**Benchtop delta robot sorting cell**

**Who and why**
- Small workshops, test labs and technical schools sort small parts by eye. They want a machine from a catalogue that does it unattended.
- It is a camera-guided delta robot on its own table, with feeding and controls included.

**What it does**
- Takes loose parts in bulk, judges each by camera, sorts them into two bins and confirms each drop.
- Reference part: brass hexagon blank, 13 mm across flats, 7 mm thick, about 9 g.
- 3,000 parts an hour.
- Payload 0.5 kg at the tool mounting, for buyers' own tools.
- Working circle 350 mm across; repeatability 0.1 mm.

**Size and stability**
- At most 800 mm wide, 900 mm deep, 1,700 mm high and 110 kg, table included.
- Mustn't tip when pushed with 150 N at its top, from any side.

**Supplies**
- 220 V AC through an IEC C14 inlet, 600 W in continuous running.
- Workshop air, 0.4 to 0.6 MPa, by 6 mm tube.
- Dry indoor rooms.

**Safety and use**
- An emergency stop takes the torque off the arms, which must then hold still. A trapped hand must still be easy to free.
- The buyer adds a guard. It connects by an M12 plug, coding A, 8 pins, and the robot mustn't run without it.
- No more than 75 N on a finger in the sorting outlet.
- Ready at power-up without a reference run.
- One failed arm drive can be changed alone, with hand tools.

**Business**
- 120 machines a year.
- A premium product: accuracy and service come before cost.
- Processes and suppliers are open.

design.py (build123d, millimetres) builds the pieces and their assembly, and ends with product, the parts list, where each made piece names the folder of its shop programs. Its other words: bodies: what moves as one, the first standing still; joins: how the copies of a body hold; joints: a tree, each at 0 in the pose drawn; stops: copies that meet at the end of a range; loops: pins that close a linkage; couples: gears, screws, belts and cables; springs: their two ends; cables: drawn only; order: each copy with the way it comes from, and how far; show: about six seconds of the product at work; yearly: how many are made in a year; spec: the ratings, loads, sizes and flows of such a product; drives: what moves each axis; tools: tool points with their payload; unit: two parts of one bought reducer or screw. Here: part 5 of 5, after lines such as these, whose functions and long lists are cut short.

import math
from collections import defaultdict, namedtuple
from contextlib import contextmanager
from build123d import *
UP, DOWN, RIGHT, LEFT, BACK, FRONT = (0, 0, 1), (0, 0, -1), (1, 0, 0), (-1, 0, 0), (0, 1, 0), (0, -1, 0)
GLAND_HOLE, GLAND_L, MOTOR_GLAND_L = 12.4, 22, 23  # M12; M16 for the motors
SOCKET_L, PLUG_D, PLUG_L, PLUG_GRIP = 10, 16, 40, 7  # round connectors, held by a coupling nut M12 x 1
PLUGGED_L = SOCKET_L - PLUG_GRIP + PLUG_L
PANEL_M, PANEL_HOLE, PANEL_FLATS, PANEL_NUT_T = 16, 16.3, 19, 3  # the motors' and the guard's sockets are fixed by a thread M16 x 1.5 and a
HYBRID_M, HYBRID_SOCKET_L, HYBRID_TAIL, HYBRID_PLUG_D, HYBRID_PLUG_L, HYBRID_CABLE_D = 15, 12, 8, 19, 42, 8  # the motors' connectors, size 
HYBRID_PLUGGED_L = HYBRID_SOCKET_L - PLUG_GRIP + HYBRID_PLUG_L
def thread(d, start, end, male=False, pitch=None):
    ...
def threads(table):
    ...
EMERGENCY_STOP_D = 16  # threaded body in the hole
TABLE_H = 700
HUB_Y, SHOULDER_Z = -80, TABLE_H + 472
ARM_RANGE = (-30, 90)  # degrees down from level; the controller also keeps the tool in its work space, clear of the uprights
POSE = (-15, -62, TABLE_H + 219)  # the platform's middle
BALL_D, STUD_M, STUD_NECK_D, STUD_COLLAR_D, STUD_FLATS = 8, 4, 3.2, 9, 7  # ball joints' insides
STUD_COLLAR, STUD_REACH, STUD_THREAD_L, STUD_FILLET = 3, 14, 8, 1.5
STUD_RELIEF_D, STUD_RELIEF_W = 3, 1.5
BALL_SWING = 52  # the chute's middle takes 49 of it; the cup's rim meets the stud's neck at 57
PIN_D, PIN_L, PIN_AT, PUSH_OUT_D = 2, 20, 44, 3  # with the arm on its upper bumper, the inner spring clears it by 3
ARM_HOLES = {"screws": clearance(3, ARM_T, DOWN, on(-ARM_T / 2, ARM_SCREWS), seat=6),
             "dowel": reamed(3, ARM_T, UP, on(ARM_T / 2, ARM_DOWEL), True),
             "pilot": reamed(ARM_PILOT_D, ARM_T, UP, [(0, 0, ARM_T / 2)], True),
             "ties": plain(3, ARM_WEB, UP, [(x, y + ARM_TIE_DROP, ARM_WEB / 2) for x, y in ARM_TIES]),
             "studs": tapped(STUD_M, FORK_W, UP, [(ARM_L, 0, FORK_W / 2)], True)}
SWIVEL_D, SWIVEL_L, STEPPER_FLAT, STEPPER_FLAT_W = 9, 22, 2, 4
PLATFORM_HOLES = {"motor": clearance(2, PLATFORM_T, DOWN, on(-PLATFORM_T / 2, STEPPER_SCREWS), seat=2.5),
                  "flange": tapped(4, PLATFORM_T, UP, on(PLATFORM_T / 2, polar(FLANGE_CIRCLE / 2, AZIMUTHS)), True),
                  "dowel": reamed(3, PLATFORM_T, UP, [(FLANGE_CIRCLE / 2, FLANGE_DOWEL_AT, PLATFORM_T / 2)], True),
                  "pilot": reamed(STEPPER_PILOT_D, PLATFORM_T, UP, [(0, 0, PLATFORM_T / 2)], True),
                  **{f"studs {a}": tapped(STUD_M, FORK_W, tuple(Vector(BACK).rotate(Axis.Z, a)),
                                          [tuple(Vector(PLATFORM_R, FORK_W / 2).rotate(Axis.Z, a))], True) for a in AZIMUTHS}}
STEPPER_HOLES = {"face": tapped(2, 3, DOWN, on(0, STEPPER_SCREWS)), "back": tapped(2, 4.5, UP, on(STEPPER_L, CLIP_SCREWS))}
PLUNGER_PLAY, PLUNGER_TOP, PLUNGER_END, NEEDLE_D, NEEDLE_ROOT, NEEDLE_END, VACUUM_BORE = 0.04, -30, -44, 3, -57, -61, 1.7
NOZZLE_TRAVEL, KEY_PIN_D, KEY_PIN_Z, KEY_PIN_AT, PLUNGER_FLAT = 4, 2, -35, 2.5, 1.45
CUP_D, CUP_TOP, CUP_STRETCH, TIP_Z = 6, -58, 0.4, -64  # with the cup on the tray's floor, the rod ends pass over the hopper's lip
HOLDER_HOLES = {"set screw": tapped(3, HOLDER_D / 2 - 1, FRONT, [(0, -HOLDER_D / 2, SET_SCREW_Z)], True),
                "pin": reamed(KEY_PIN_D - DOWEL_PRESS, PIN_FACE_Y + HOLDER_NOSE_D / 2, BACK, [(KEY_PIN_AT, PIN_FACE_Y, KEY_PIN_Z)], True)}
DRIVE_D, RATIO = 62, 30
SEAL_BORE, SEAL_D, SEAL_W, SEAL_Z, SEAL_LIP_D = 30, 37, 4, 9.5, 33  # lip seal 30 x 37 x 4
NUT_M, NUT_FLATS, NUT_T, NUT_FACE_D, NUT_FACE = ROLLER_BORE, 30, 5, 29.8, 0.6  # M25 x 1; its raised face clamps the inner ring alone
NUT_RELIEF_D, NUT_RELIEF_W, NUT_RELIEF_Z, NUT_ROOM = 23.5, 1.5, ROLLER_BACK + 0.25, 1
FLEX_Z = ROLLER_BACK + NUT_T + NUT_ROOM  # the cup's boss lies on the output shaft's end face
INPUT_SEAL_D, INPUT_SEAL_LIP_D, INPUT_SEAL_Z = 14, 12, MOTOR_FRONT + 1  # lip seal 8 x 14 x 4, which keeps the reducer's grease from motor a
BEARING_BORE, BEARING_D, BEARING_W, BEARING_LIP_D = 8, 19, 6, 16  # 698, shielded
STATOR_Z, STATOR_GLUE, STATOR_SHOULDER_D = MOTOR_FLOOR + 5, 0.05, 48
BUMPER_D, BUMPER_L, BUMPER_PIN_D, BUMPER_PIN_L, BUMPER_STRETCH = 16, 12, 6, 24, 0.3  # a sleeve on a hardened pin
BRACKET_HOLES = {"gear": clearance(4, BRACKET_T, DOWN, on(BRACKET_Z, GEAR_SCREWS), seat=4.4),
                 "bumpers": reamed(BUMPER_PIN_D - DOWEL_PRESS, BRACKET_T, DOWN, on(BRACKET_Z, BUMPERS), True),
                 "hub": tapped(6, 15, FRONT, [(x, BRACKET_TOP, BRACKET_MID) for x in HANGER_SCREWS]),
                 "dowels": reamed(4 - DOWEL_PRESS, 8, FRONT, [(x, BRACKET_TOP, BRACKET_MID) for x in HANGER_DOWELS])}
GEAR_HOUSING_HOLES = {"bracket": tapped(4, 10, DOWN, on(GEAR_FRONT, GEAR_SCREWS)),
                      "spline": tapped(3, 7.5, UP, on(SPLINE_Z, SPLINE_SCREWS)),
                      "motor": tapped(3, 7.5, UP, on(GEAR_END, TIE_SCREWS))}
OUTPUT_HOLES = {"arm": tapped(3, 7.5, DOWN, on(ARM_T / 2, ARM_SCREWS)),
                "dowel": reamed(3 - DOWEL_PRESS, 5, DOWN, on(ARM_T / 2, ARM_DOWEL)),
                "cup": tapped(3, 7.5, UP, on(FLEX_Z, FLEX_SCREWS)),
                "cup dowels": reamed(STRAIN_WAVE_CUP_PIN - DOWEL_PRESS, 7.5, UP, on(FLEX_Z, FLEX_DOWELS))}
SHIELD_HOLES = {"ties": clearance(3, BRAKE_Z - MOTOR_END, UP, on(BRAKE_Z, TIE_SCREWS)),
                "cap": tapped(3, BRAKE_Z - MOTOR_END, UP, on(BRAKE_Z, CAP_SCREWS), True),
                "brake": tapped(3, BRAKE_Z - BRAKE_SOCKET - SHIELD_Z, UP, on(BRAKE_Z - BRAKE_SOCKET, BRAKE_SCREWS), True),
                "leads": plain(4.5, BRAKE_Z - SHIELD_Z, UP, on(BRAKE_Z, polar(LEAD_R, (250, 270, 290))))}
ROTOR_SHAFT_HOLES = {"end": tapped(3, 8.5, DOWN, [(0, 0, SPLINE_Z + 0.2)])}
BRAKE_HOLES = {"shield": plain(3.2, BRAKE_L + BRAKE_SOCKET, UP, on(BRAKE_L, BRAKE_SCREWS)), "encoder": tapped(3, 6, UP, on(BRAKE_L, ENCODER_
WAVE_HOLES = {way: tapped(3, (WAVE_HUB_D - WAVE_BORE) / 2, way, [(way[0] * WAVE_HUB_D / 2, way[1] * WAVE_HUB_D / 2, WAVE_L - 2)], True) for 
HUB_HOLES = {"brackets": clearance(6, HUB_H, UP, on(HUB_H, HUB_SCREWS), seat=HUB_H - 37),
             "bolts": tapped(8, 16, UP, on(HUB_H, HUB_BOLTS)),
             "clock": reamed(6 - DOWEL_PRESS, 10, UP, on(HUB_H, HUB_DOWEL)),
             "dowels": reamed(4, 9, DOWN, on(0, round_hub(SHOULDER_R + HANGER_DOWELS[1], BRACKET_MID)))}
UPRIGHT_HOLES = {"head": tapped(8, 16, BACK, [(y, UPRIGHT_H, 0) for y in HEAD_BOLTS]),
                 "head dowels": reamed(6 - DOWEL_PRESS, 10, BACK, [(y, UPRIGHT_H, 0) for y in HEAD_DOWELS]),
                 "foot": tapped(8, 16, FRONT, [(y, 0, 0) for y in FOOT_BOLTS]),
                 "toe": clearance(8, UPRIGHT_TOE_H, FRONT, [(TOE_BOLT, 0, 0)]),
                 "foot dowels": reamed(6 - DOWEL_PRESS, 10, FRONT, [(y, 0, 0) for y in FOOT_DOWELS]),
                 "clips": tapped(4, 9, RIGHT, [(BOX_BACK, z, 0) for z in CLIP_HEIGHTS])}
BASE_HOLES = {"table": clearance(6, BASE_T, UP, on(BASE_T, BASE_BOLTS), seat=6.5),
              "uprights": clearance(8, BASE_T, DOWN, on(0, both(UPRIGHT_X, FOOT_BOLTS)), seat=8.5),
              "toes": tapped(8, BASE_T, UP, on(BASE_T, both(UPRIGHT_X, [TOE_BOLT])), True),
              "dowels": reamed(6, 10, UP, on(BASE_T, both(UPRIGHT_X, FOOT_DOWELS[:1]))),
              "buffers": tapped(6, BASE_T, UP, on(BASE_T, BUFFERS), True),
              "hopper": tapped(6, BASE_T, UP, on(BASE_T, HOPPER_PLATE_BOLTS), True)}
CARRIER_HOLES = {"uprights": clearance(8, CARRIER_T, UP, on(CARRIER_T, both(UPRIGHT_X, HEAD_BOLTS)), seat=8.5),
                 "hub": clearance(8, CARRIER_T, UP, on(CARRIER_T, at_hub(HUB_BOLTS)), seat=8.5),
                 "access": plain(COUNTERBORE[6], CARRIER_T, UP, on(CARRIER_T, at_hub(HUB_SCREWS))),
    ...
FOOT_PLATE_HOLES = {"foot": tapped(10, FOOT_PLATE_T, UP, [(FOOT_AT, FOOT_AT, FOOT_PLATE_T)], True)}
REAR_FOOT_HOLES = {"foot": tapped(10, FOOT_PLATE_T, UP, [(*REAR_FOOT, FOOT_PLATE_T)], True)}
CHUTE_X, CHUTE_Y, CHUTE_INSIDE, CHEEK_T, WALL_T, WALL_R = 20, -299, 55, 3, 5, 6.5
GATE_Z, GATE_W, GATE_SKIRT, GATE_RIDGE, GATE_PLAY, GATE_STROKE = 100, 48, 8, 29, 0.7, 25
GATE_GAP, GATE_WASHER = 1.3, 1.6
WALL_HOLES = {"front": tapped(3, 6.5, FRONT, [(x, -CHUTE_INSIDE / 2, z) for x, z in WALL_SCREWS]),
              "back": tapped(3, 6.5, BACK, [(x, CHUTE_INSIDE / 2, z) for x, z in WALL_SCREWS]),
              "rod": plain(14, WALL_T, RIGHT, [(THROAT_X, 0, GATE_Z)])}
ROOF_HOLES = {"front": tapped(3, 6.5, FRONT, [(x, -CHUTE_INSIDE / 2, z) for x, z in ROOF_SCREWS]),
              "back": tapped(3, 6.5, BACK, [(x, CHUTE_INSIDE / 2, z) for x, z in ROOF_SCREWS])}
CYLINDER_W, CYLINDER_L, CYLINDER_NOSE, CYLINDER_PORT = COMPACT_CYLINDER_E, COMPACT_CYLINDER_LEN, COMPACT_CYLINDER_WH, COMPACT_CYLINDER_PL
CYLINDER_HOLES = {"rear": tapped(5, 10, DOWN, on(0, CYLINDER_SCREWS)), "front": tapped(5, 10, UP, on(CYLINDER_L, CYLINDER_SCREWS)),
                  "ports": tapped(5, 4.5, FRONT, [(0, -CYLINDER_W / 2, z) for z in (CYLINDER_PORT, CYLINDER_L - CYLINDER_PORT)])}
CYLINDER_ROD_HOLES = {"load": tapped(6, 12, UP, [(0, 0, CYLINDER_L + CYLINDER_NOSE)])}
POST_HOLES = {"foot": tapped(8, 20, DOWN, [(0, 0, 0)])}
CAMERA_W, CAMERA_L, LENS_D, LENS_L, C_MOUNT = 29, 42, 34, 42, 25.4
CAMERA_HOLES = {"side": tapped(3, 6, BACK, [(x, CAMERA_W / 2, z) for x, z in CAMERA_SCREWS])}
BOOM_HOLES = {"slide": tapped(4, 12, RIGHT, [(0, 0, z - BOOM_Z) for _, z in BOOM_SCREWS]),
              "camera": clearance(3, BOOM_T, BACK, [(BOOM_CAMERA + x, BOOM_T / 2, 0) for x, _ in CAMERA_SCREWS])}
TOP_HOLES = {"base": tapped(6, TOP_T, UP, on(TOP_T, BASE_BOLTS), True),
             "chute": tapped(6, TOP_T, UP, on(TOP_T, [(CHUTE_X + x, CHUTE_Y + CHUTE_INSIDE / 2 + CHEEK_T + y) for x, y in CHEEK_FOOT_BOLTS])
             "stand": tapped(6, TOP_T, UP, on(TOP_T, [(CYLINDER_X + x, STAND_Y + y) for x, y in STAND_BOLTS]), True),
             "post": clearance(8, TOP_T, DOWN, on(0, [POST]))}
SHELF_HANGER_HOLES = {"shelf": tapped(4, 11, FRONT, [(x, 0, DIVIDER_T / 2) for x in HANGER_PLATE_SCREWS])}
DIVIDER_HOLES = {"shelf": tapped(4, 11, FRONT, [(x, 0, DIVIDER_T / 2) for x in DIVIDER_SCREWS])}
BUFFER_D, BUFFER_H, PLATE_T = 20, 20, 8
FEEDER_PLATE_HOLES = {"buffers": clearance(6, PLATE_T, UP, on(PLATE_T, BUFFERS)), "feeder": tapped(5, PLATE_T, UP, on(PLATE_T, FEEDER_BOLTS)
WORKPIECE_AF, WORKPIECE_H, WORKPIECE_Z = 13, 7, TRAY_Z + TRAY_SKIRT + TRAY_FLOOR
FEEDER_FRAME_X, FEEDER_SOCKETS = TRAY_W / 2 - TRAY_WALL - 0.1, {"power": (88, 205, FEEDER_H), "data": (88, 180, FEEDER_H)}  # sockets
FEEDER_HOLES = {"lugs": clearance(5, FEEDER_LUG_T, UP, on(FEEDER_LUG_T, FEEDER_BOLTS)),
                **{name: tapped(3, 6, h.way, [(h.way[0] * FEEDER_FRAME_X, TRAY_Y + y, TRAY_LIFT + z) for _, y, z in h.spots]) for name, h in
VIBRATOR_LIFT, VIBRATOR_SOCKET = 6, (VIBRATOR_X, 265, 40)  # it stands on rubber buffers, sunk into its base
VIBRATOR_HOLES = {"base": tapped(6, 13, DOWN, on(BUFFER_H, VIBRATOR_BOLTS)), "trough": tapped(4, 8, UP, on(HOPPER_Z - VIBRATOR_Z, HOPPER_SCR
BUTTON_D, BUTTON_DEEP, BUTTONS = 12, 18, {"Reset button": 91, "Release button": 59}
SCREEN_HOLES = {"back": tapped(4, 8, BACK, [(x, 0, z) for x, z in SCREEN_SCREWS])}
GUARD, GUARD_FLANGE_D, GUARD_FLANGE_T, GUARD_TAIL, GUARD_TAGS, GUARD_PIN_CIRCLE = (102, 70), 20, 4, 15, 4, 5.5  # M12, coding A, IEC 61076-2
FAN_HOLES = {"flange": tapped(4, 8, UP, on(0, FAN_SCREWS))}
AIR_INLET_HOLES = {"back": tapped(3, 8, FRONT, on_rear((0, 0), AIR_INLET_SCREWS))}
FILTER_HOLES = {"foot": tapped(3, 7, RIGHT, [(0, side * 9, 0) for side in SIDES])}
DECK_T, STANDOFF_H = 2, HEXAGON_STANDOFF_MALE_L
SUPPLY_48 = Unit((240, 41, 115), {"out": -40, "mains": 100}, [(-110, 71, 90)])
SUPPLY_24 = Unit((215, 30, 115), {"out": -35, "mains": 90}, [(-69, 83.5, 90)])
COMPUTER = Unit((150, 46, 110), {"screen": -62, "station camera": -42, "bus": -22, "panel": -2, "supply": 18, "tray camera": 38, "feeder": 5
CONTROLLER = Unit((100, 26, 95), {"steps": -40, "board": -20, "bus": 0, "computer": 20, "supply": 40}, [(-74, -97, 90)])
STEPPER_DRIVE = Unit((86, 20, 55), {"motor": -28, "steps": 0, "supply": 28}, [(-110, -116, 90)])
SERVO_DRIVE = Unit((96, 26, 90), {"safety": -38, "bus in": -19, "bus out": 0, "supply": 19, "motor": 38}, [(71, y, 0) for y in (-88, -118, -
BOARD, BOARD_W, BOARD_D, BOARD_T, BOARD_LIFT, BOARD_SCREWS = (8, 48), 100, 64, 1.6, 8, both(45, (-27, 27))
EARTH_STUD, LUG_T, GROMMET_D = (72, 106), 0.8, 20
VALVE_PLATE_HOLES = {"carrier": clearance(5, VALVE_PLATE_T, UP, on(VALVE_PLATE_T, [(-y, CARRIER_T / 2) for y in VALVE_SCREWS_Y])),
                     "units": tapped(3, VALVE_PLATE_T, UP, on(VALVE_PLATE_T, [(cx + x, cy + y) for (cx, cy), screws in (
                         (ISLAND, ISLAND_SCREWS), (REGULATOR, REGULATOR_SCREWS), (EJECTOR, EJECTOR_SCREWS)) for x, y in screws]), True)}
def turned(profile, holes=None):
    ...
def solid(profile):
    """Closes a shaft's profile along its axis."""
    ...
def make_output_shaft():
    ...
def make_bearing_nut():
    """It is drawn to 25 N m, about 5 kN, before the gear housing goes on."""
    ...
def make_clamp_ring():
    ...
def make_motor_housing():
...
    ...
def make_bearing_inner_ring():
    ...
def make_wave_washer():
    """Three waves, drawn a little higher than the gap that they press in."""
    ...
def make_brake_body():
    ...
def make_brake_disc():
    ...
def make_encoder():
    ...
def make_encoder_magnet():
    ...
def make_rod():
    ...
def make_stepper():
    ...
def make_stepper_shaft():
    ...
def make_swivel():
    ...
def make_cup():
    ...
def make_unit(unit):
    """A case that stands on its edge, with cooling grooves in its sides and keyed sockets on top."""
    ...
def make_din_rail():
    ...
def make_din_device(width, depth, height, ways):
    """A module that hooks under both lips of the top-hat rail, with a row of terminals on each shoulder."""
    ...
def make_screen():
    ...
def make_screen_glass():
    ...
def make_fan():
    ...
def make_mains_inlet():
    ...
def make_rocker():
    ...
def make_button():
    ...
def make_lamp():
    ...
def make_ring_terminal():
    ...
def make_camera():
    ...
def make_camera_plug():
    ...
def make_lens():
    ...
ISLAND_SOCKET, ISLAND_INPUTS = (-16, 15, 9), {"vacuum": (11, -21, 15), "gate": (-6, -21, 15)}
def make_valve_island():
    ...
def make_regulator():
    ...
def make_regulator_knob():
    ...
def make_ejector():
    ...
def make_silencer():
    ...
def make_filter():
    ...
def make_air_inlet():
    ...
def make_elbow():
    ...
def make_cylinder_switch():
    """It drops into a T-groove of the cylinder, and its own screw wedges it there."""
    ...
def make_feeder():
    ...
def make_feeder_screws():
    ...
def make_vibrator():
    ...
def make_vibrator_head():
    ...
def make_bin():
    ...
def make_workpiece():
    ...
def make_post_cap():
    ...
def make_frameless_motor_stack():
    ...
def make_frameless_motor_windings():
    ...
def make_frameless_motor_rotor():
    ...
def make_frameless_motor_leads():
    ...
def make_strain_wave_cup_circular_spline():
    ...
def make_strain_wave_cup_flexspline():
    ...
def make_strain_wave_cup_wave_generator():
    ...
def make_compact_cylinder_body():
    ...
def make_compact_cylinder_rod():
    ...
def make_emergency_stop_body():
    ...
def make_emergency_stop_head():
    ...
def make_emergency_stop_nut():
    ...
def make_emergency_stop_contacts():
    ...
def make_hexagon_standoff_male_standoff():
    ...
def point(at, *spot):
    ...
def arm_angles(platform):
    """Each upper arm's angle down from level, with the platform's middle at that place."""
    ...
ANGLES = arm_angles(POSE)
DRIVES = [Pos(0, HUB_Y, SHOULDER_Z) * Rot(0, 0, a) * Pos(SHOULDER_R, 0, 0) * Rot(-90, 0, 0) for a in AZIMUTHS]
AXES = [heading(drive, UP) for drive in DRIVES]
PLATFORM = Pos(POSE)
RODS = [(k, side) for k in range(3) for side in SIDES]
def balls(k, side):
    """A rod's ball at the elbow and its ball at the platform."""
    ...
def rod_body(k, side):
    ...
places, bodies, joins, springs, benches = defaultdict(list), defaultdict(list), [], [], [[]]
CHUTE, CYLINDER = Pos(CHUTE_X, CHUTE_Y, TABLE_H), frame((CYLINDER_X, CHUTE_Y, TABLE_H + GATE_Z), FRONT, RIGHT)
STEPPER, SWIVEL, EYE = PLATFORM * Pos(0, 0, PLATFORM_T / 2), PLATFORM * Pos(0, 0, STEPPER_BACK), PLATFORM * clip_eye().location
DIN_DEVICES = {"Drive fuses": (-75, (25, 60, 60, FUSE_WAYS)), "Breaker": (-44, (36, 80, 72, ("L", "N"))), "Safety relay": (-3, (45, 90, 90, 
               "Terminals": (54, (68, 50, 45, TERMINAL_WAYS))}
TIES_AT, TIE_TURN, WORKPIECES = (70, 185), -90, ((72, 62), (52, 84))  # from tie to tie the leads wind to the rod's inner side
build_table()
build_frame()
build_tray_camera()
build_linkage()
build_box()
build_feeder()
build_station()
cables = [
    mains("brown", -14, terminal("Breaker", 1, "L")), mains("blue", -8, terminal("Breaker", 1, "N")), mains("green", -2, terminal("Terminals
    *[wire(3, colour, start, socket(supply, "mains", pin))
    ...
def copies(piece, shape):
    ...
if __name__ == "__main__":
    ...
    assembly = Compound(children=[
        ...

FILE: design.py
        *copies("Output shaft", make_output_shaft()),  # Output shaft
        *copies("Bearing nut", make_bearing_nut()),  # Bearing nut
        *copies("Clamp ring", make_clamp_ring()),  # Clamp ring
        *copies("Motor housing", make_motor_housing()),  # Motor housing
        *copies("End shield", make_end_shield()),  # End shield
        *copies("Rotor shaft", make_rotor_shaft()),  # Rotor shaft
        *copies("Encoder cap", make_encoder_cap()),  # Encoder cap
        *copies("Upper arm", make_upper_arm()),  # Upper arm
        *copies("Platform", make_platform()),  # Platform

        *copies("Ball stud", make_ball_stud()),  # Ball stud
        *copies("Rod end", make_rod_end()),  # Rod end
        *copies("Liner", make_liner()),  # Liner
        *copies("Spring spool", make_spring_spool()),  # Spring spool
        *copies("Rod spring", make_rod_spring()),  # Rod spring
        *copies("Tube clip", make_tube_clip()),  # Tube clip
        *copies("Nozzle holder", make_nozzle_holder()),  # Nozzle holder
        *copies("Nozzle plunger", make_nozzle_plunger()),  # Nozzle plunger
        *copies("Nozzle spring", make_nozzle_spring()),  # Nozzle spring
        *copies("Cover", make_cover()),  # Cover
        *copies("Bezel", make_bezel()),  # Bezel
        *copies("Roof strap", make_roof_strap()),  # Roof strap
        *copies("Rear panel", make_rear_panel()),  # Rear panel
        *copies("Electronics plate", make_electronics_plate()),  # Electronics plate
        *copies("IO board", make_io_board()),  # IO board
        *copies("Valve plate", make_valve_plate()),  # Valve plate
        *copies("Camera bracket", make_camera_bracket()),  # Camera bracket
        *copies("Feeder plate", make_feeder_plate()),  # Feeder plate
        *copies("Hopper plate", make_hopper_plate()),  # Hopper plate
        *copies("Tray", make_tray()),  # Tray
        *copies("Hopper", make_hopper()),  # Hopper
        *copies("Weir", make_weir()),  # Weir
        *copies("Weir blade", make_weir_blade()),  # Weir blade
        *copies("Chute wall", make_chute_wall()),  # Chute wall
        *copies("Chute roof", make_chute_roof()),  # Chute roof
        *copies("Front cheek", make_front_cheek()),  # Front cheek
        *copies("Rear cheek", make_rear_cheek()),  # Rear cheek
        *copies("Gate", make_gate()),  # Gate
        *copies("Cylinder stand", make_cylinder_stand()),  # Cylinder stand
        *copies("Post", make_post()),  # Post
        *copies("Camera slide", make_camera_slide()),  # Camera slide
        *copies("Camera boom", make_camera_boom()),  # Camera boom
        *copies("Stator", make_frameless_motor_stack()),  # Stator
        *copies("Windings", make_frameless_motor_windings()),  # Windings
        *copies("Motor leads", make_frameless_motor_leads()),  # Motor leads
        *copies("Rotor", make_frameless_motor_rotor()),  # Rotor
        *copies("Circular spline", make_strain_wave_cup_circular_spline()),  # Circular spline
        *copies("Flexspline", make_strain_wave_cup_flexspline()),  # Flexspline
        *copies("Wave generator", make_strain_wave_cup_wave_generator()),  # Wave generator
        *copies("Roller outer ring", make_roller_outer_ring()),  # Roller outer ring
        *copies("Roller inner ring", make_roller_inner_ring()),  # Roller inner ring
        *copies("Bearing outer ring", make_bearing_outer_ring()),  # Bearing outer ring
        *copies("Bearing inner ring", make_bearing_inner_ring()),  # Bearing inner ring
        *copies("Brake", make_brake_body()),  # Brake
        *copies("Brake disc", make_brake_disc()),  # Brake disc
        *copies("Encoder", make_encoder()),  # Encoder
        *copies("Encoder magnet", make_encoder_magnet()),  # Encoder magnet
        *copies("Lip seal", make_lip_seal(SEAL_BORE, SEAL_D)),  # Lip seal
        *copies("Input seal", make_lip_seal(BEARING_BORE, INPUT_SEAL_D)),  # Input seal
        *copies("O ring", make_o_ring()),  # O ring
        *copies("Key", make_key()),  # Key
        *copies("Wave washer", make_wave_washer()),  # Wave washer
        *copies("Washer", tube(9, 3.2, 0, 0.8)),  # Washer
        *copies("Bumper", make_bumper()),  # Bumper
        *copies("Bumper pin", make_dowel(BUMPER_PIN_D, BUMPER_PIN_L)),  # Bumper pin
        *copies("Motor socket", make_motor_socket()),  # Motor socket
        *copies("Socket nut", make_nut(PANEL_M, PANEL_FLATS, PANEL_NUT_T)),  # Socket nut
        *copies("Motor plug", make_plug(HYBRID_M, HYBRID_PLUG_D, HYBRID_SOCKET_L, HYBRID_PLUGGED_L)),  # Motor plug
        *copies("Lead socket", make_lead_socket()),  # Lead socket
        *copies("Lead plug", make_lead_plug()),  # Lead plug
        *copies("Spring pin", make_dowel(PIN_D, PIN_L)),  # Spring pin
        *copies("Rod", make_rod()),  # Rod
        *copies("Cable tie", make_cable_tie()),  # Cable tie
        *copies("Arm tie", make_arm_tie()),  # Arm tie
        *copies("Stepper", make_stepper()),  # Stepper
        *copies("Stepper shaft", make_stepper_shaft()),  # Stepper shaft
        *copies("Swivel", make_swivel()),  # Swivel
        *copies("Suction cup", make_cup()),  # Suction cup
        *copies("Supply 48 V", make_unit(SUPPLY_48)),  # Supply 48 V
        *copies("Supply 24 V", make_unit(SUPPLY_24)),  # Supply 24 V
        *copies("Computer", make_unit(COMPUTER)),  # Computer
        *copies("Motion controller", make_unit(CONTROLLER)),  # Motion controller
        *copies("Stepper drive", make_unit(STEPPER_DRIVE)),  # Stepper drive
        *copies("Servo drive", make_unit(SERVO_DRIVE)),  # Servo drive
        *copies("DIN rail", make_din_rail()),  # DIN rail
        *copies("Drive fuses", make_din_device(*DIN_DEVICES["Drive fuses"][1])),  # Drive fuses
        *copies("Breaker", make_din_device(*DIN_DEVICES["Breaker"][1])),  # Breaker
        *copies("Safety relay", make_din_device(*DIN_DEVICES["Safety relay"][1])),  # Safety relay
        *copies("Terminals", make_din_device(*DIN_DEVICES["Terminals"][1])),  # Terminals
        *copies("Screen", make_screen()),  # Screen
        *copies("Screen glass", make_screen_glass()),  # Screen glass
        *copies("Fan", make_fan()),  # Fan
        *copies("Mains inlet", make_mains_inlet()),  # Mains inlet
        *copies("Rocker switch", make_rocker()),  # Rocker switch
        *copies("Lamp", make_lamp()),  # Lamp
        *copies("Stop button body", make_emergency_stop_body()),  # Stop button body
        *copies("Stop button head", make_emergency_stop_head()),  # Stop button head
        *copies("Stop button nut", make_emergency_stop_nut()),  # Stop button nut
        *copies("Stop button contacts", make_emergency_stop_contacts()),  # Stop button contacts
        *copies("Reset button", make_button()),  # Reset button
        *copies("Reset button nut", make_nut(BUTTON_D, 14, 2)),  # Reset button nut
        *copies("Release button", make_button()),  # Release button
        *copies("Release button nut", make_nut(BUTTON_D, 14, 2)),  # Release button nut
        *copies("Guard socket", make_guard_socket()),  # Guard socket
        *copies("Ring terminal", make_ring_terminal()),  # Ring terminal
        *copies("Camera", make_camera()),  # Camera
        *copies("Camera plug", make_camera_plug()),  # Camera plug
        *copies("Lens", make_lens()),  # Lens
        *copies("Cable gland", make_gland(12, GLAND_L, 6.5)),  # Cable gland
        *copies("Motor gland", make_gland(16, MOTOR_GLAND_L, 10)),  # Motor gland
        *copies("Gland nut", make_nut(12, 15, 2.8)),  # Gland nut
        *copies("Deck grommet", make_bushing(DECK_T)),  # Deck grommet
        *copies("Plug", make_plug(12, PLUG_D, SOCKET_L, PLUGGED_L)),  # Plug
        *copies("Power plug", make_plug(12, PLUG_D, SOCKET_L, PLUGGED_L)),  # Power plug
        *copies("Data plug", make_plug(12, PLUG_D, SOCKET_L, PLUGGED_L)),  # Data plug
        *copies("Vibrator plug", make_plug(12, PLUG_D, SOCKET_L, PLUGGED_L)),  # Vibrator plug
        *copies("Cable clip", make_cable_clip()),  # Cable clip
        *copies("Valve island", make_valve_island()),  # Valve island
        *copies("Regulator", make_regulator()),  # Regulator
        *copies("Regulator knob", make_regulator_knob()),  # Regulator knob
        *copies("Ejector", make_ejector()),  # Ejector
        *copies("Silencer", make_silencer()),  # Silencer
        *copies("Vacuum filter", make_filter()),  # Vacuum filter
        *copies("Air inlet", make_air_inlet()),  # Air inlet
        *copies("Cylinder", make_compact_cylinder_body()),  # Cylinder
        *copies("Cylinder rod", make_compact_cylinder_rod()),  # Cylinder rod
        *copies("Cylinder switch", make_cylinder_switch()),  # Cylinder switch
        *copies("Elbow", make_elbow()),  # Elbow
        *copies("Feeder", make_feeder()),  # Feeder
        *copies("Feeder screws", make_feeder_screws()),  # Feeder screws
        *copies("Vibrator", make_vibrator()),  # Vibrator
        *copies("Vibrator head", make_vibrator_head()),  # Vibrator head
        *copies("Rubber buffer", make_buffer()),  # Rubber buffer
        *copies("Red bin", make_bin()),  # Red bin
        *copies("Green bin", make_bin()),  # Green bin
        *copies("Workpiece", make_workpiece()),  # Workpiece
        *copies("Levelling foot", make_levelling_foot()),  # Levelling foot
        *copies("Post cap", make_post_cap()),  # Post cap
        *copies("Slot nut", make_slot_nut()),  # Slot nut
        *copies("Standoff", make_hexagon_standoff_male_standoff()),  # Standoff
        *copies("Clinch standoff", tube(4.2, 3, 0, DECK_T + BOARD_LIFT)),  # Clinch standoff
        *copies("Clinch nut M3", make_clinch_nut(3)),  # Clinch nut M3
        *copies("Clinch nut M4", make_clinch_nut(4)),  # Clinch nut M4
        *copies("Earth stud", turned(solid([(2, 0), (2, 12, -0.48)]))),  # Earth stud
        *copies("Lock washer", tube(8, 4.3, 0, LUG_T)),  # Lock washer
        *copies("Gate washer", tube(12, 6.4, 0, GATE_WASHER)),  # Gate washer
        *copies("Nut M4", make_nut(4, 7, 3.2)),  # Nut M4
        *copies("Nut M10", make_nut(10, 16, 8.4)),  # Nut M10
        *copies("Rivet", make_rivet()),  # Rivet
        *copies("Set screw", make_set_screw()),  # Set screw
        *copies("Thumb screw", make_thumb_screw()),  # Thumb screw
        *copies("Screw M2x5", make_cap_screw(2, 5)),  # Screw M2x5
        *copies("Screw M2x10", make_cap_screw(2, 10)),  # Screw M2x10
        *copies("Screw M3x12", make_cap_screw(3, 12)),  # Screw M3x12
        *copies("Screw M3x16", make_cap_screw(3, 16)),  # Screw M3x16
        *copies("Screw M3x30", make_cap_screw(3, 30)),  # Screw M3x30
        *copies("Screw M3x35", make_cap_screw(3, 35)),  # Screw M3x35
        *copies("Screw M4x16", make_cap_screw(4, 16)),  # Screw M4x16
        *copies("Screw M4x25", make_cap_screw(4, 25)),  # Screw M4x25
        *copies("Screw M5x12", make_cap_screw(5, 12)),  # Screw M5x12
        *copies("Screw M6x10", make_cap_screw(6, 10)),  # Screw M6x10
        *copies("Screw M6x16", make_cap_screw(6, 16)),  # Screw M6x16
        *copies("Screw M6x20", make_cap_screw(6, 20)),  # Screw M6x20
        *copies("Screw M6x50", make_cap_screw(6, 50)),  # Screw M6x50
        *copies("Screw M8x20", make_cap_screw(8, 20)),  # Screw M8x20
        *copies("Screw M8x25", make_cap_screw(8, 25)),  # Screw M8x25
        *copies("Screw M8x45", make_cap_screw(8, 45)),  # Screw M8x45
        *copies("Button screw M3x8", make_button_screw(3, 8)),  # Button screw M3x8
        *copies("Button screw M3x10", make_button_screw(3, 10)),  # Button screw M3x10
        *copies("Button screw M4x8", make_button_screw(4, 8)),  # Button screw M4x8
        *copies("Dowel 2x8", make_dowel(2, 8)),  # Dowel 2x8
        *copies("Dowel 3x10", make_dowel(3, 10)),  # Dowel 3x10
        *copies("Dowel 4x14", make_dowel(4, 14)),  # Dowel 4x14
        *copies("Dowel 6x16", make_dowel(6, 16)),  # Dowel 6x16
    ])


def made(folder, material, finish, holes=None, **words):
    return {"folder": folder, "material": material, "finish": finish, **({"threads": threads(holes)} if holes else {}), **words}


def bought(name, material, finish, grams, tapped_holes=None, **words):
    return {"bought": name, "material": material, "finish": finish, "grams": grams, **({"threads": tapped_holes} if tapped_holes else {}), **words}


def socket_thread(spot, way):
    return thread(12, Vector(spot) + Vector(way) * (SOCKET_L - PLUG_GRIP), Vector(spot) + Vector(way) * SOCKET_L, True, 1)


def go_to(x, y, tip_z, seconds, **others):
    angles = arm_angles((x, y, tip_z - TIP_Z))
    return {"move": {**{f"J{k + 1}": round(angles[k] - ANGLES[k], 2) for k in range(3)}, **others}, "seconds": seconds}


def sort_one(spot, turn_by, gate):
    """Picks a part from the tray, lifts it over the rim, turns it and drops it into the chute, whose gate sets the bin."""
    return [go_to(*spot, CLEAR_Z + 5, 0.4), go_to(*spot, PICK_Z - 1, 0.3, nozzle=1), go_to(*spot, CLEAR_Z + 5, 0.3, nozzle=0),
            go_to(45, HUB_Y, CROSS_Z, 0.5, J4=turn_by / 2, gate=gate),
            go_to(CHUTE_X, CHUTE_Y, CLEAR_Z, 0.6, J4=turn_by), go_to(0, HUB_Y, CROSS_Z, 0.6, J4=0)]


STEEL, ALLOY, HARD_ALLOY, SHEET_ALLOY = "mild steel S235", "aluminium 6061-T6", "aluminium 7075-T6", "aluminium 5052-H32"
DARK, BLACK = "#45464b paint", "#242427 anodised aluminium"
MOTOR = "frameless torque motor 50 x 8, bore 26, 0.25 N m, 48 V DC, Hall sensors"
REDUCER = "strain wave reducer, cup component set 14, 30 to 1, 4 N m, with Oldham coupling and dowel holes"
ROLLERS = "crossed roller bearing 25 x 41 x 8, split outer ring, 3.83 kN"
BRAKE = "spring-applied brake 0.5 N m, 24 V, bore 6, 46 x 25"
ENCODER = "magnetic kit encoder, multi-turn absolute, 17 bit and 16 bit of turns, no battery (Wiegand counter), bore 6, 5 V, metal housing"
HYBRID = "size M15, 3 contacts of 14 A and 12 of 3.6 A, keyed, screened"
LEAD_PAIR = "wire-to-wire plug and socket, 2 x 8 ways, pitch 3, 8.5 A, keyed and latched"
STEPPER_NAME = "hollow-shaft stepper motor NEMA 8, 0.018 N m, 0.6 A, with straight vacuum swivel"
MONITOR, CAMERA = "panel touch monitor 10.4 inch, 24 V 12 W", "GigE machine vision camera 29 x 29 x 42, PoE, 1/1.8 inch sensor, C-mount, with plug"
REGULATOR_NAME, EJECTOR_NAME = "miniature air regulator, 0.7 MPa", "vacuum ejector with silencer and vacuum switch, 24 V"
CYLINDER_NAME, STOP_BUTTON = "compact air cylinder 20 x 25, inside thread M6", "emergency stop button 16 mm, 30 mm head, twist release, 2 NC"
FEEDER, VIBRATOR = "flexible feeder with four voice coils and backlight, 24 V 100 W", "linear hopper vibrator, 24 V 20 W"
RESET_BUTTON, RELEASE_BUTTON = (f"push button 12 mm, momentary, 1 NO, 3 A, {colour}, with its nut" for colour in ("blue", "white"))
BUTTON_THREAD, BUTTON_NUT_THREAD = [thread(BUTTON_D, (0, 0, -10), (0, 0, 0), True, 0.75)], [thread(BUTTON_D, (0, 0, 0), (0, 0, 2), pitch=0.75)]
HYBRID_GRIP = (0, 0, HYBRID_SOCKET_L - PLUG_GRIP), (0, 0, HYBRID_SOCKET_L)
BALL_RANGE = {"tilt": [-BALL_SWING, BALL_SWING], "lean": [-BALL_SWING, BALL_SWING], "turn": [-100, 100]}
CLEAR_Z, CROSS_Z, PICK_Z = TABLE_H + 165, TABLE_H + 192, WORKPIECE_Z + WORKPIECE_H
PLUG_THREAD = [thread(12, (0, 0, SOCKET_L - PLUG_GRIP), (0, 0, SOCKET_L), pitch=1)]

product = {
    "name": "Benchtop delta sorting robot",
    "yearly": 120,
    "pieces": {
        "Table top": made("table_top", STEEL, DARK, TOP_HOLES),
        "Leg": made("leg", STEEL, DARK),
        "Foot plate": made("foot_plate", STEEL, DARK, FOOT_PLATE_HOLES),
        "Rear foot plate": made("rear_foot_plate", STEEL, DARK, REAR_FOOT_HOLES),
        "Rail": made("rail", STEEL, DARK),
        "Stile": made("stile", STEEL, DARK),
        "Side panel": made("side_panel", STEEL, DARK),
        "Shelf hanger": made("shelf_hanger", STEEL, DARK, SHELF_HANGER_HOLES),
        "Bin divider": made("bin_divider", STEEL, DARK, DIVIDER_HOLES),
        "Bin shelf": made("bin_shelf", SHEET_ALLOY, "#2f6b48 paint"),
        "Base plate": made("base_plate", ALLOY, BLACK, BASE_HOLES),
        "Upright": made("upright", ALLOY, BLACK, UPRIGHT_HOLES),
        "Carrier plate": made("carrier_plate", ALLOY, BLACK, CARRIER_HOLES),
        "Hub": made("hub", ALLOY, BLACK, HUB_HOLES),
        "Drive bracket": made("drive_bracket", ALLOY, BLACK, BRACKET_HOLES),
        "Gear housing": made("gear_housing", ALLOY, BLACK, GEAR_HOUSING_HOLES),
        "Output shaft": made("output_shaft", "steel C45", "blackened steel",
                             threads=[*threads(OUTPUT_HOLES), thread(NUT_M, (0, 0, NUT_RELIEF_Z + NUT_RELIEF_W / 2), (0, 0, FLEX_Z), True)]),
        "Bearing nut": made("bearing_nut", "steel C45", "steel", threads=[thread(NUT_M, (0, 0, 0), (0, 0, NUT_T))]),
        "Clamp ring": made("clamp_ring", "steel C45", "steel"),
        "Motor housing": made("motor_housing", ALLOY, BLACK),
        "End shield": made("end_shield", "steel C45", "blackened steel", SHIELD_HOLES),
        "Rotor shaft": made("rotor_shaft", "steel C45", "steel", ROTOR_SHAFT_HOLES),
        "Encoder cap": made("encoder_cap", "PA12", "black plastic"),
        "Upper arm": made("upper_arm", HARD_ALLOY, BLACK, ARM_HOLES),
        "Platform": made("platform", HARD_ALLOY, BLACK, PLATFORM_HOLES),
        "Ball stud": made("ball_stud", "stainless steel 420", "stainless steel", threads=[thread(STUD_M, (0, 0, -STUD_REACH - STUD_RELIEF_W), (0, 0, -STUD_REACH - STUD_THREAD_L), True)]),
        "Rod end": made("rod_end", HARD_ALLOY, BLACK),
        "Liner": made("liner", "acetal (POM)", "white plastic"),
        "Spring spool": made("spring_spool", "acetal (POM)", "black plastic"),
        "Rod spring": made("rod_spring", "spring steel", "blackened steel"),
        "Tube clip": made("tube_clip", "PA12", "black plastic"),
        "Nozzle holder": made("nozzle_holder", "brass C360", "brass", HOLDER_HOLES),
        "Nozzle plunger": made("nozzle_plunger", "stainless steel 303", "stainless steel"),
        "Nozzle spring": made("nozzle_spring", "stainless steel 304", "stainless steel"),
        "Cover": made("cover", "steel DC01", "#f2b526 paint"),
        "Bezel": made("bezel", "steel DC01", "#26262a paint"),
        "Roof strap": made("roof_strap", "galvanised steel DX51D", "zinc steel"),
        "Rear panel": made("rear_panel", "steel DC01", "#26262a paint"),
        "Electronics plate": made("electronics_plate", "galvanised steel DX51D", "zinc steel"),
        "IO board": made("io_board", "FR4", "green plastic"),
        "Valve plate": made("valve_plate", SHEET_ALLOY, "aluminium", VALVE_PLATE_HOLES),
        "Camera bracket": made("camera_bracket", SHEET_ALLOY, BLACK),
        "Feeder plate": made("feeder_plate", SHEET_ALLOY, BLACK, FEEDER_PLATE_HOLES),
        "Hopper plate": made("hopper_plate", SHEET_ALLOY, "aluminium"),
        "Tray": made("tray", "acetal (POM)", "white plastic"),
        "Hopper": made("hopper", "stainless steel 304", "stainless steel"),
        "Weir": made("weir", "stainless steel 304", "stainless steel"),
        "Weir blade": made("weir_blade", "stainless steel 304", "stainless steel"),
        "Chute wall": made("chute_wall", SHEET_ALLOY, "aluminium", WALL_HOLES),
        "Chute roof": made("chute_roof", SHEET_ALLOY, "aluminium", ROOF_HOLES),
        "Front cheek": made("front_cheek", SHEET_ALLOY, "aluminium"),
        "Rear cheek": made("rear_cheek", SHEET_ALLOY, "aluminium"),
        "Gate": made("gate", ALLOY, "aluminium"),
        "Cylinder stand": made("cylinder_stand", "stainless steel 304", "stainless steel"),
        "Post": made("post", "aluminium 6063-T6", BLACK, POST_HOLES),
        "Camera slide": made("camera_slide", ALLOY, BLACK),
        "Camera boom": made("camera_boom", ALLOY, BLACK, BOOM_HOLES),
        "Stator": bought(MOTOR, "laminated silicon steel", "steel", 39.6),
        "Windings": bought(MOTOR, "copper, potted", "copper", 43),
        "Motor leads": bought(MOTOR, "copper wire in ptfe, glass-epoxy board", "green plastic", 1.94),
        "Rotor": bought(MOTOR, "steel ring with neodymium magnets", "nickel", 32.5),
        "Circular spline": bought(REDUCER, "cast iron", "grey steel", 45),
        "Flexspline": bought(REDUCER, "alloy steel", "bright steel", 18),
        "Wave generator": bought(REDUCER, "bearing steel", "bright steel", 27, threads(WAVE_HOLES)),
        "Roller outer ring": bought(ROLLERS, "bearing steel", "ground steel", 29),
        "Roller inner ring": bought(ROLLERS, "bearing steel", "ground steel", 21),
        "Bearing outer ring": {"bought": "BEARING 698"},
        "Bearing inner ring": {"bought": "BEARING 698"},
        "Brake": bought(BRAKE, "mild steel S235", "zinc steel", 177, threads(BRAKE_HOLES)),
        "Brake disc": bought(BRAKE, "steel hub, aluminium disc with linings", "black plastic", 13),
        "Encoder": bought(ENCODER, "aluminium", "aluminium", 25),
        "Encoder magnet": bought(ENCODER, "brass hub with magnet", "brass", 3),
        "Lip seal": bought("shaft seal 30 x 37 x 4, NBR", "rubber NBR", "black rubber", 2.5),
        "Input seal": bought("shaft seal 8 x 14 x 4, NBR", "rubber NBR", "black rubber", 0.6),
        "O ring": {"bought": "ORING 47x1.5"},
        "Key": bought("parallel key DIN 6885 A 2 x 2 x 8", "steel", "steel", 0.24),
        "Wave washer": bought("wave washer for a 19 mm bearing seat, 0.3 thick, free height 1.3, 32 N at 0.8", "spring steel", "blackened steel", 0.19, flexible=True),
        "Washer": bought("large washer ISO 7093 M3", "steel", "zinc steel", 0.35),
        "Bumper": bought("polyurethane buffer sleeve 16 x 12 for a 6 mm pin, 90 Shore A", "polyurethane rubber", "black rubber", 2.5),
        "Bumper pin": bought("hardened dowel pin 6 m6 x 24, steel, ISO 8734", "hardened steel", "ground steel", 5.3),
        "Motor socket": bought(f"hybrid panel socket, {HYBRID}, fixing thread M16 x 1.5, with leads of 150", "brass", "nickel", 24,
                               [thread(PANEL_M, (0, 0, 0), (0, 0, -HYBRID_TAIL), True), thread(HYBRID_M, *HYBRID_GRIP, True, 1)]),
        "Socket nut": bought("thin lock nut M16 x 1.5, 19 across flats", "brass", "nickel", 2.8, [thread(PANEL_M, (0, 0, 0), (0, 0, PANEL_NUT_T))]),
        "Motor plug": bought(f"hybrid cable plug, {HYBRID}, for cable of 6 to 10", "PA6 on a zinc shell", "black plastic", 28, [thread(HYBRID_M, *HYBRID_GRIP, pitch=1)]),
        "Lead socket": bought(LEAD_PAIR, "PA6", "black plastic", 2.5),
        "Lead plug": bought(LEAD_PAIR, "PA6", "black plastic", 2.5),
        "Spring pin": {"bought": "ISO2338 2x20"},
        "Rod": bought("carbon fibre tube 8 x 6, cut to 190", "carbon fibre", "#1c1c1e plastic", 6.5),
        "Cable tie": bought("cable tie 2.5 x 100", "PA6", "white plastic", 0.2, flexible=True),
        "Arm tie": bought("cable tie 2.5 x 100, black", "PA6", "black plastic", 0.2, flexible=True),
        "Stepper": bought(STEPPER_NAME, "steel and aluminium", "black paint", 50, threads(STEPPER_HOLES)),
        "Stepper shaft": bought(STEPPER_NAME, "stainless steel", "stainless steel", 12),
        "Swivel": bought(STEPPER_NAME, "brass", "nickel", 6),
        "Suction cup": bought("vacuum suction cup 6 mm, flat, nitrile, for a 3 mm spigot", "rubber NBR", "black rubber", 0.1),
        "Supply 48 V": bought("edge-mounted switching supply with plug-in terminals, 48 V 1000 W, 21 A", "aluminium", "aluminium", 1700),
        "Supply 24 V": bought("edge-mounted switching supply with plug-in terminals, 24 V 350 W, 14.6 A", "aluminium", "aluminium", 760),
        "Computer": bought("fanless industrial PC with two PoE ports, 24 V 45 W", "aluminium", "#3a3d42 paint", 1100),
        "Motion controller": bought("EtherCAT motion controller, 4 axes, 24 V 5 W", "PC-ABS", "#5c6168 plastic", 300),
        "Stepper drive": bought("stepper drive 24 V, 1 A", "PC-ABS", "black plastic", 100),
        "Servo drive": bought("servo drive 48 V, 5 A, 15 A peak, with braking resistor, brake output, brake release input and safe torque off", "aluminium", "#27496d paint", 320),
        "DIN rail": bought("top-hat rail 35 x 7.5, cut to 180", "steel", "zinc steel", 64),
        "Drive fuses": bought("terminal blocks 4 mm2, a feed and three ways with a ceramic fuse 5 x 20, T 6.3 A, 125 V DC, and a 0 V clamp each, with rail clip",
                              "PA6", "black plastic", 75),
        "Breaker": bought("circuit breaker, two poles, C10, with rail clip", "PA6", "white plastic", 220),
        "Safety relay": bought("safety relay 24 V, two inputs of two channels (stop button; guard door or light curtain), monitored reset, four contacts of 6 A, with rail clip", "PA6", "yellow plastic", 280),
        "Terminals": bought("terminal blocks 2.5 mm2, nine ways with a fused +24 V and a 0 V clamp each, and four for earth, with rail clip", "PA6", "grey plastic", 165),
        "Screen": bought(MONITOR, "aluminium", "#26282c paint", 1400, threads(SCREEN_HOLES)),
        "Screen glass": bought(MONITOR, "glass", "#35506b plastic", 90),
        "Fan": bought("axial fan 80 x 80 x 25, 24 V 2 W, with M4 inserts", "PBT", "black plastic", 80, threads(FAN_HOLES)),
        "Mains inlet": bought("IEC C14 inlet with mains filter, two-pole switch and fuse, 10 A 250 V", "PA6", "black plastic", 85),
        "Rocker switch": bought("SWITCH rocker", "PA6", "#d9821e plastic", 5),
        "Lamp": bought("LED 5", "epoxy", "white plastic", 0.3),
        "Stop button body": bought(STOP_BUTTON, "PA6", "black plastic", 5, [thread(EMERGENCY_STOP_D, (0, 0, -9.5), (0, 0, -0.5), True, 1)]),
        "Stop button head": bought(STOP_BUTTON, "PA6", "red plastic", 6),
        "Stop button nut": bought(STOP_BUTTON, "PA6", "grey plastic", 1.5, [thread(EMERGENCY_STOP_D, (0, 0, -5.9), (0, 0, -2), pitch=1)]),
        "Stop button contacts": bought(STOP_BUTTON, "PA6", "grey plastic", 5),
        "Reset button": bought(RESET_BUTTON, "PA6", "#2c5fb0 plastic", 3, BUTTON_THREAD),
        "Reset button nut": bought(RESET_BUTTON, "brass", "nickel", 1, BUTTON_NUT_THREAD),
        "Release button": bought(RELEASE_BUTTON, "PA6", "white plastic", 3, BUTTON_THREAD),
        "Release button nut": bought(RELEASE_BUTTON, "brass", "nickel", 1, BUTTON_NUT_THREAD),
        "Guard socket": bought("circular connector M12 A, 8 pins, panel, front mount, 30 V, 2 A", "brass", "nickel", 21,
                               [thread(PANEL_M, (0, 0, 0), (0, 0, -GUARD_TAIL), True), thread(12, (0, 0, GUARD_FLANGE_T - 9), (0, 0, GUARD_FLANGE_T), pitch=1)]),
        "Ring terminal": bought("ring terminal M4, 1.5 mm2", "copper", "tin", 0.8),
        "Camera": bought(CAMERA, "aluminium", "black paint", 68, threads(CAMERA_HOLES) + [thread(C_MOUNT, (0, 0, 0), (0, 0, 5), pitch=0.794)]),
        "Camera plug": bought(CAMERA, "zinc", "nickel", 12),
        "Lens": bought("C-mount lens 8 mm", "aluminium and glass", "black paint", 75, [thread(C_MOUNT, (0, 0, 0), (0, 0, 4), True, 0.794)]),
        "Cable gland": bought("cable gland M12, nylon, for cable of 3 to 6.5", "PA6", "black plastic", 4, [thread(12, (0, 0, 0), (0, 0, -8), True)]),

        "Motor gland": bought("cable gland M16, nylon, for cable of 4.5 to 10", "PA6", "black plastic", 6.4, [thread(16, (0, 0, 0), (0, 0, -8), True)]),
        "Gland nut": bought("lock nut for a cable gland, M12 x 1.5", "brass", "nickel", 1.9, [thread(12, (0, 0, 0), (0, 0, 2.8))]),
        "Deck grommet": bought("nylon snap bushing for a 20 mm hole, 2 mm panel", "PA6", "black plastic", 0.8, flexible=True),
        "Plug": bought("round cable plug M12, straight, coding A, 12 pins, 1.5 A", "PA6", "black plastic", 14, PLUG_THREAD),
        "Power plug": bought("round cable plug M12, straight, coding T, 4 pins, 12 A", "PA6", "black plastic", 14, PLUG_THREAD),
        "Data plug": bought("round cable plug M12, straight, coding B, 5 pins, 4 A", "PA6", "black plastic", 14, PLUG_THREAD),
        "Vibrator plug": bought("round cable plug M12, straight, coding A, 4 pins, 4 A", "PA6", "black plastic", 14, PLUG_THREAD),
        "Cable clip": bought("nylon P-clip 15", "PA6", "white plastic", 1),
        "Valve island": bought("valve island with three switch inputs and four solenoid valves 24 V 1 W, normally shut: a 3/2 for the ejector, "
                               "a 2/2 with needle throttle for blow-off, and two 3/2 behind a pressure reducer",
                               "aluminium", "black plastic", 160, [socket_thread(ISLAND_SOCKET, LEFT)]),
        "Regulator": bought(REGULATOR_NAME, "PBT", "#d8d8dc plastic", 35),
        "Regulator knob": bought(REGULATOR_NAME, "acetal", "#6e1a1a plastic", 3),
        "Ejector": bought(EJECTOR_NAME, "PBT", "#2a2320 plastic", 90),
        "Silencer": bought(EJECTOR_NAME, "aluminium", "aluminium", 12),
        "Vacuum filter": bought("in-line vacuum filter for 4 mm tube", "PC", "#c9d3c4 plastic", 12, threads(FILTER_HOLES)),
        "Air inlet": bought("air inlet block for 6 mm tube", "aluminium", "aluminium", 30, threads(AIR_INLET_HOLES)),
        "Cylinder": bought(CYLINDER_NAME, "aluminium", "aluminium", 153, threads(CYLINDER_HOLES)),
        "Cylinder rod": bought(CYLINDER_NAME, "stainless steel", "stainless steel", 32.6, threads(CYLINDER_ROD_HOLES)),
        "Cylinder switch": bought("magnetic cylinder switch for a T-groove, 24 V PNP, with its clamp screw and three-core cable", "PA6", "grey plastic", 1),
        "Elbow": bought("one-way flow control elbow M5, meter-out, 4 mm push-in, swivelling, 10 bar", "brass", "nickel", 8, [thread(5, (0, 0, 0), (0, 0, -4), True)]),
        "Feeder": bought(FEEDER, "aluminium", "#1d1b1a paint", 7500, threads(FEEDER_HOLES) + [socket_thread(spot, UP) for spot in FEEDER_SOCKETS.values()]),
        "Feeder screws": bought(FEEDER, "stainless steel", "stainless steel", 5),
        "Vibrator": bought(VIBRATOR, "steel", "#1d1b1a paint", 4800, threads({"base": VIBRATOR_HOLES["base"]}) + [socket_thread(VIBRATOR_SOCKET, RIGHT)]),
        "Vibrator head": bought(VIBRATOR, "stainless steel", "stainless steel", 900, threads({"trough": VIBRATOR_HOLES["trough"]})),
        "Rubber buffer": bought("vibration mount 20 x 20, M6 stud and tapped hole", "steel plates and rubber", "black rubber", 20, [thread(6, (0, 0, 0), (0, 0, -12), True), thread(6, (0, 0, BUFFER_H), (0, 0, BUFFER_H - 9))]),
        "Red bin": bought("parts bin 142 x 100 x 45, red", "PP", "#c0121c plastic", 66),
        "Green bin": bought("parts bin 142 x 100 x 45, green", "PP", "#0f8a3c plastic", 66),
        "Workpiece": bought("brass hexagon blank, to be sorted", "brass", "brass", 8.7, prop=True),
        "Levelling foot": bought("levelling foot M10 x 50, base 50, 350 kg", "zinc steel", "black plastic", 57, [thread(10, (0, 0, 0), (0, 0, 50), True)]),
        "Post cap": bought("end cap for 40 x 40 profile", "PA6", "black plastic", 6),
        "Slot nut": bought("T-slot nut for profile, slot 8, M6, steel", "mild steel", "zinc steel", 13.8, [thread(6, (0, 0, 1.2), (0, 0, -6.4))]),
        "Standoff": bought("male-female hexagon standoff M4 x 15 + 8, 7 across flats, brass", "brass", "brass", 5.41, [thread(4, (0, 0, -1.05), (0, 0, -8), True), thread(4, (0, 0, STANDOFF_H), (0, 0, STANDOFF_H - 8))]),
        "Clinch standoff": {"bought": "STANDOFF M3x10"},
        "Clinch nut M3": {"bought": "CLINCH M3"},
        "Clinch nut M4": {"bought": "CLINCH M4"},
        "Earth stud": {"bought": "STUD M4x12"},
        "Lock washer": bought("toothed lock washer DIN 6798 A 4.3", "spring steel", "zinc steel", 0.15),
        "Gate washer": {"bought": "ISO7089 M6"},
        "Nut M4": {"bought": "ISO4032 M4"},
        "Nut M10": {"bought": "ISO4032 M10"},
        "Rivet": {"bought": "RIVET 4x3"},
        "Set screw": {"bought": "ISO4026 M3x4"},
        "Thumb screw": bought("knurled thumb screw M3 x 6, low, DIN 653", "stainless steel", "stainless steel", 2.5, [thread(3, (0, 0, 0), (0, 0, -6), True)]),
        **{"Screw M" + size: {"bought": "ISO4762 M" + size, "finish": "blackened steel"} for size in "3x12 3x16 4x16".split()},  # class 12.9
        **{"Screw M" + size: {"bought": "ISO4762 M" + size, "finish": "stainless steel"} for size in "2x5 2x10 3x30 3x35 4x25 5x12 6x10 6x16 6x20 6x50 8x20 8x25 8x45".split()},
        **{"Button screw M" + size: {"bought": "ISO7380 M" + size, "finish": "stainless steel"} for size in "3x8 3x10 4x8".split()},
        **{"Dowel " + size: {"bought": "ISO2338 " + size} for size in "2x8 3x10 4x14 6x16".split()},
    },
    "bodies": {"frame": bodies["frame"], **bodies},
    "joins": joins,
    "joints": [
        *[{"name": f"J{k + 1}", "type": "hinge", "on": "frame", "moves": f"arm {k + 1}", "at": tuple(DRIVES[k].position), "axis": AXES[k],
           "range": [round(limit - ANGLES[k], 1) for limit in ARM_RANGE]} for k in range(3)],
        *[{"name": f"rotor {k + 1}", "type": "hinge", "on": "frame", "moves": f"rotor {k + 1}", "at": point(DRIVES[k], 0, 0, STATOR_Z), "axis": AXES[k]} for k in range(3)],
        *[{"name": f"elbow {n + 1}", "type": "ball", "on": f"arm {k + 1}", "moves": rod_body(k, side), "at": balls(k, side)[0], "axis": AXES[k], "range": BALL_RANGE}
          for n, (k, side) in enumerate(RODS)],
        {"name": "wrist", "type": "ball", "on": "rod 1", "moves": "platform", "at": balls(*RODS[0])[1], "axis": AXES[0], "range": BALL_RANGE},
        {"name": "J4", "type": "hinge", "on": "platform", "moves": "spindle", "at": POSE, "axis": UP, "range": [-180, 180]},
        {"name": "nozzle", "type": "slide", "on": "spindle", "moves": "plunger", "at": point(PLATFORM, 0, 0, KEY_PIN_Z), "axis": UP, "range": [0, NOZZLE_TRAVEL]},
        {"name": "gate", "type": "slide", "on": "frame", "moves": "gate", "at": point(CYLINDER, 0, 0, CYLINDER_L), "axis": RIGHT, "range": [0, GATE_STROKE]},
    ],
    "loops": [{"type": "ball", "between": [rod_body(k, side), "platform"], "at": balls(k, side)[1], "axis": AXES[k]} for k, side in RODS[1:]],
    "couples": [{"follows": f"rotor {n}", "drive": f"J{n}", "ratio": -RATIO, "between": [f"Wave generator-{n}", f"Flexspline-{n}"], "unit": True} for n in (1, 2, 3)],
    "stops": [{"joint": "nozzle", "at": end, "between": ["Nozzle plunger-1", "Dowel 2x8-1"]} for end in (0, NOZZLE_TRAVEL)],
    "drives": [*[{"joint": f"J{n}", "by": [f"Stator-{n}", f"Rotor-{n}"], "rated": 4, "peak": 9, "speed": 600, "brake": True} for n in (1, 2, 3)],
               {"joint": "J4", "by": ["Stepper-1", "Stepper shaft-1"], "rated": 0.012, "peak": 0.018, "speed": 1500},
               {"joint": "gate", "by": ["Cylinder-1", "Cylinder rod-1"], "rated": 47, "peak": 63, "speed": 300}],  # at 0.2 MPa, which spares a finger in the chute
    # The robot's payload is rated at the platform's tool flange, as far below it as the cup. The 6 mm cup holds 1.6 N: parts of 15 g at full speed.
    "tools": [{"on": "Platform-1", "at": point(PLATFORM, 0, 0, TIP_Z), "payload_kg": 0.5}],
    "springs": springs,
    "cables": cables,
    "order": benches[0],
    "show": [*sort_one(WORKPIECES[0], 120, GATE_STROKE), *sort_one(WORKPIECES[1], -120, 0), go_to(*POSE[:2], POSE[2] + TIP_Z, 0.4)],
    "spec": {"grams": 90000, "volts": 220, "watts": 600,
             "flows": [{"of": "air", "bar": 0.8, "in": point(PLATFORM, 0, 0, NEEDLE_END - 1), "out": point(SWIVEL, 0, 0, SWIVEL_L - 3), "bore": 1.5}]},
}
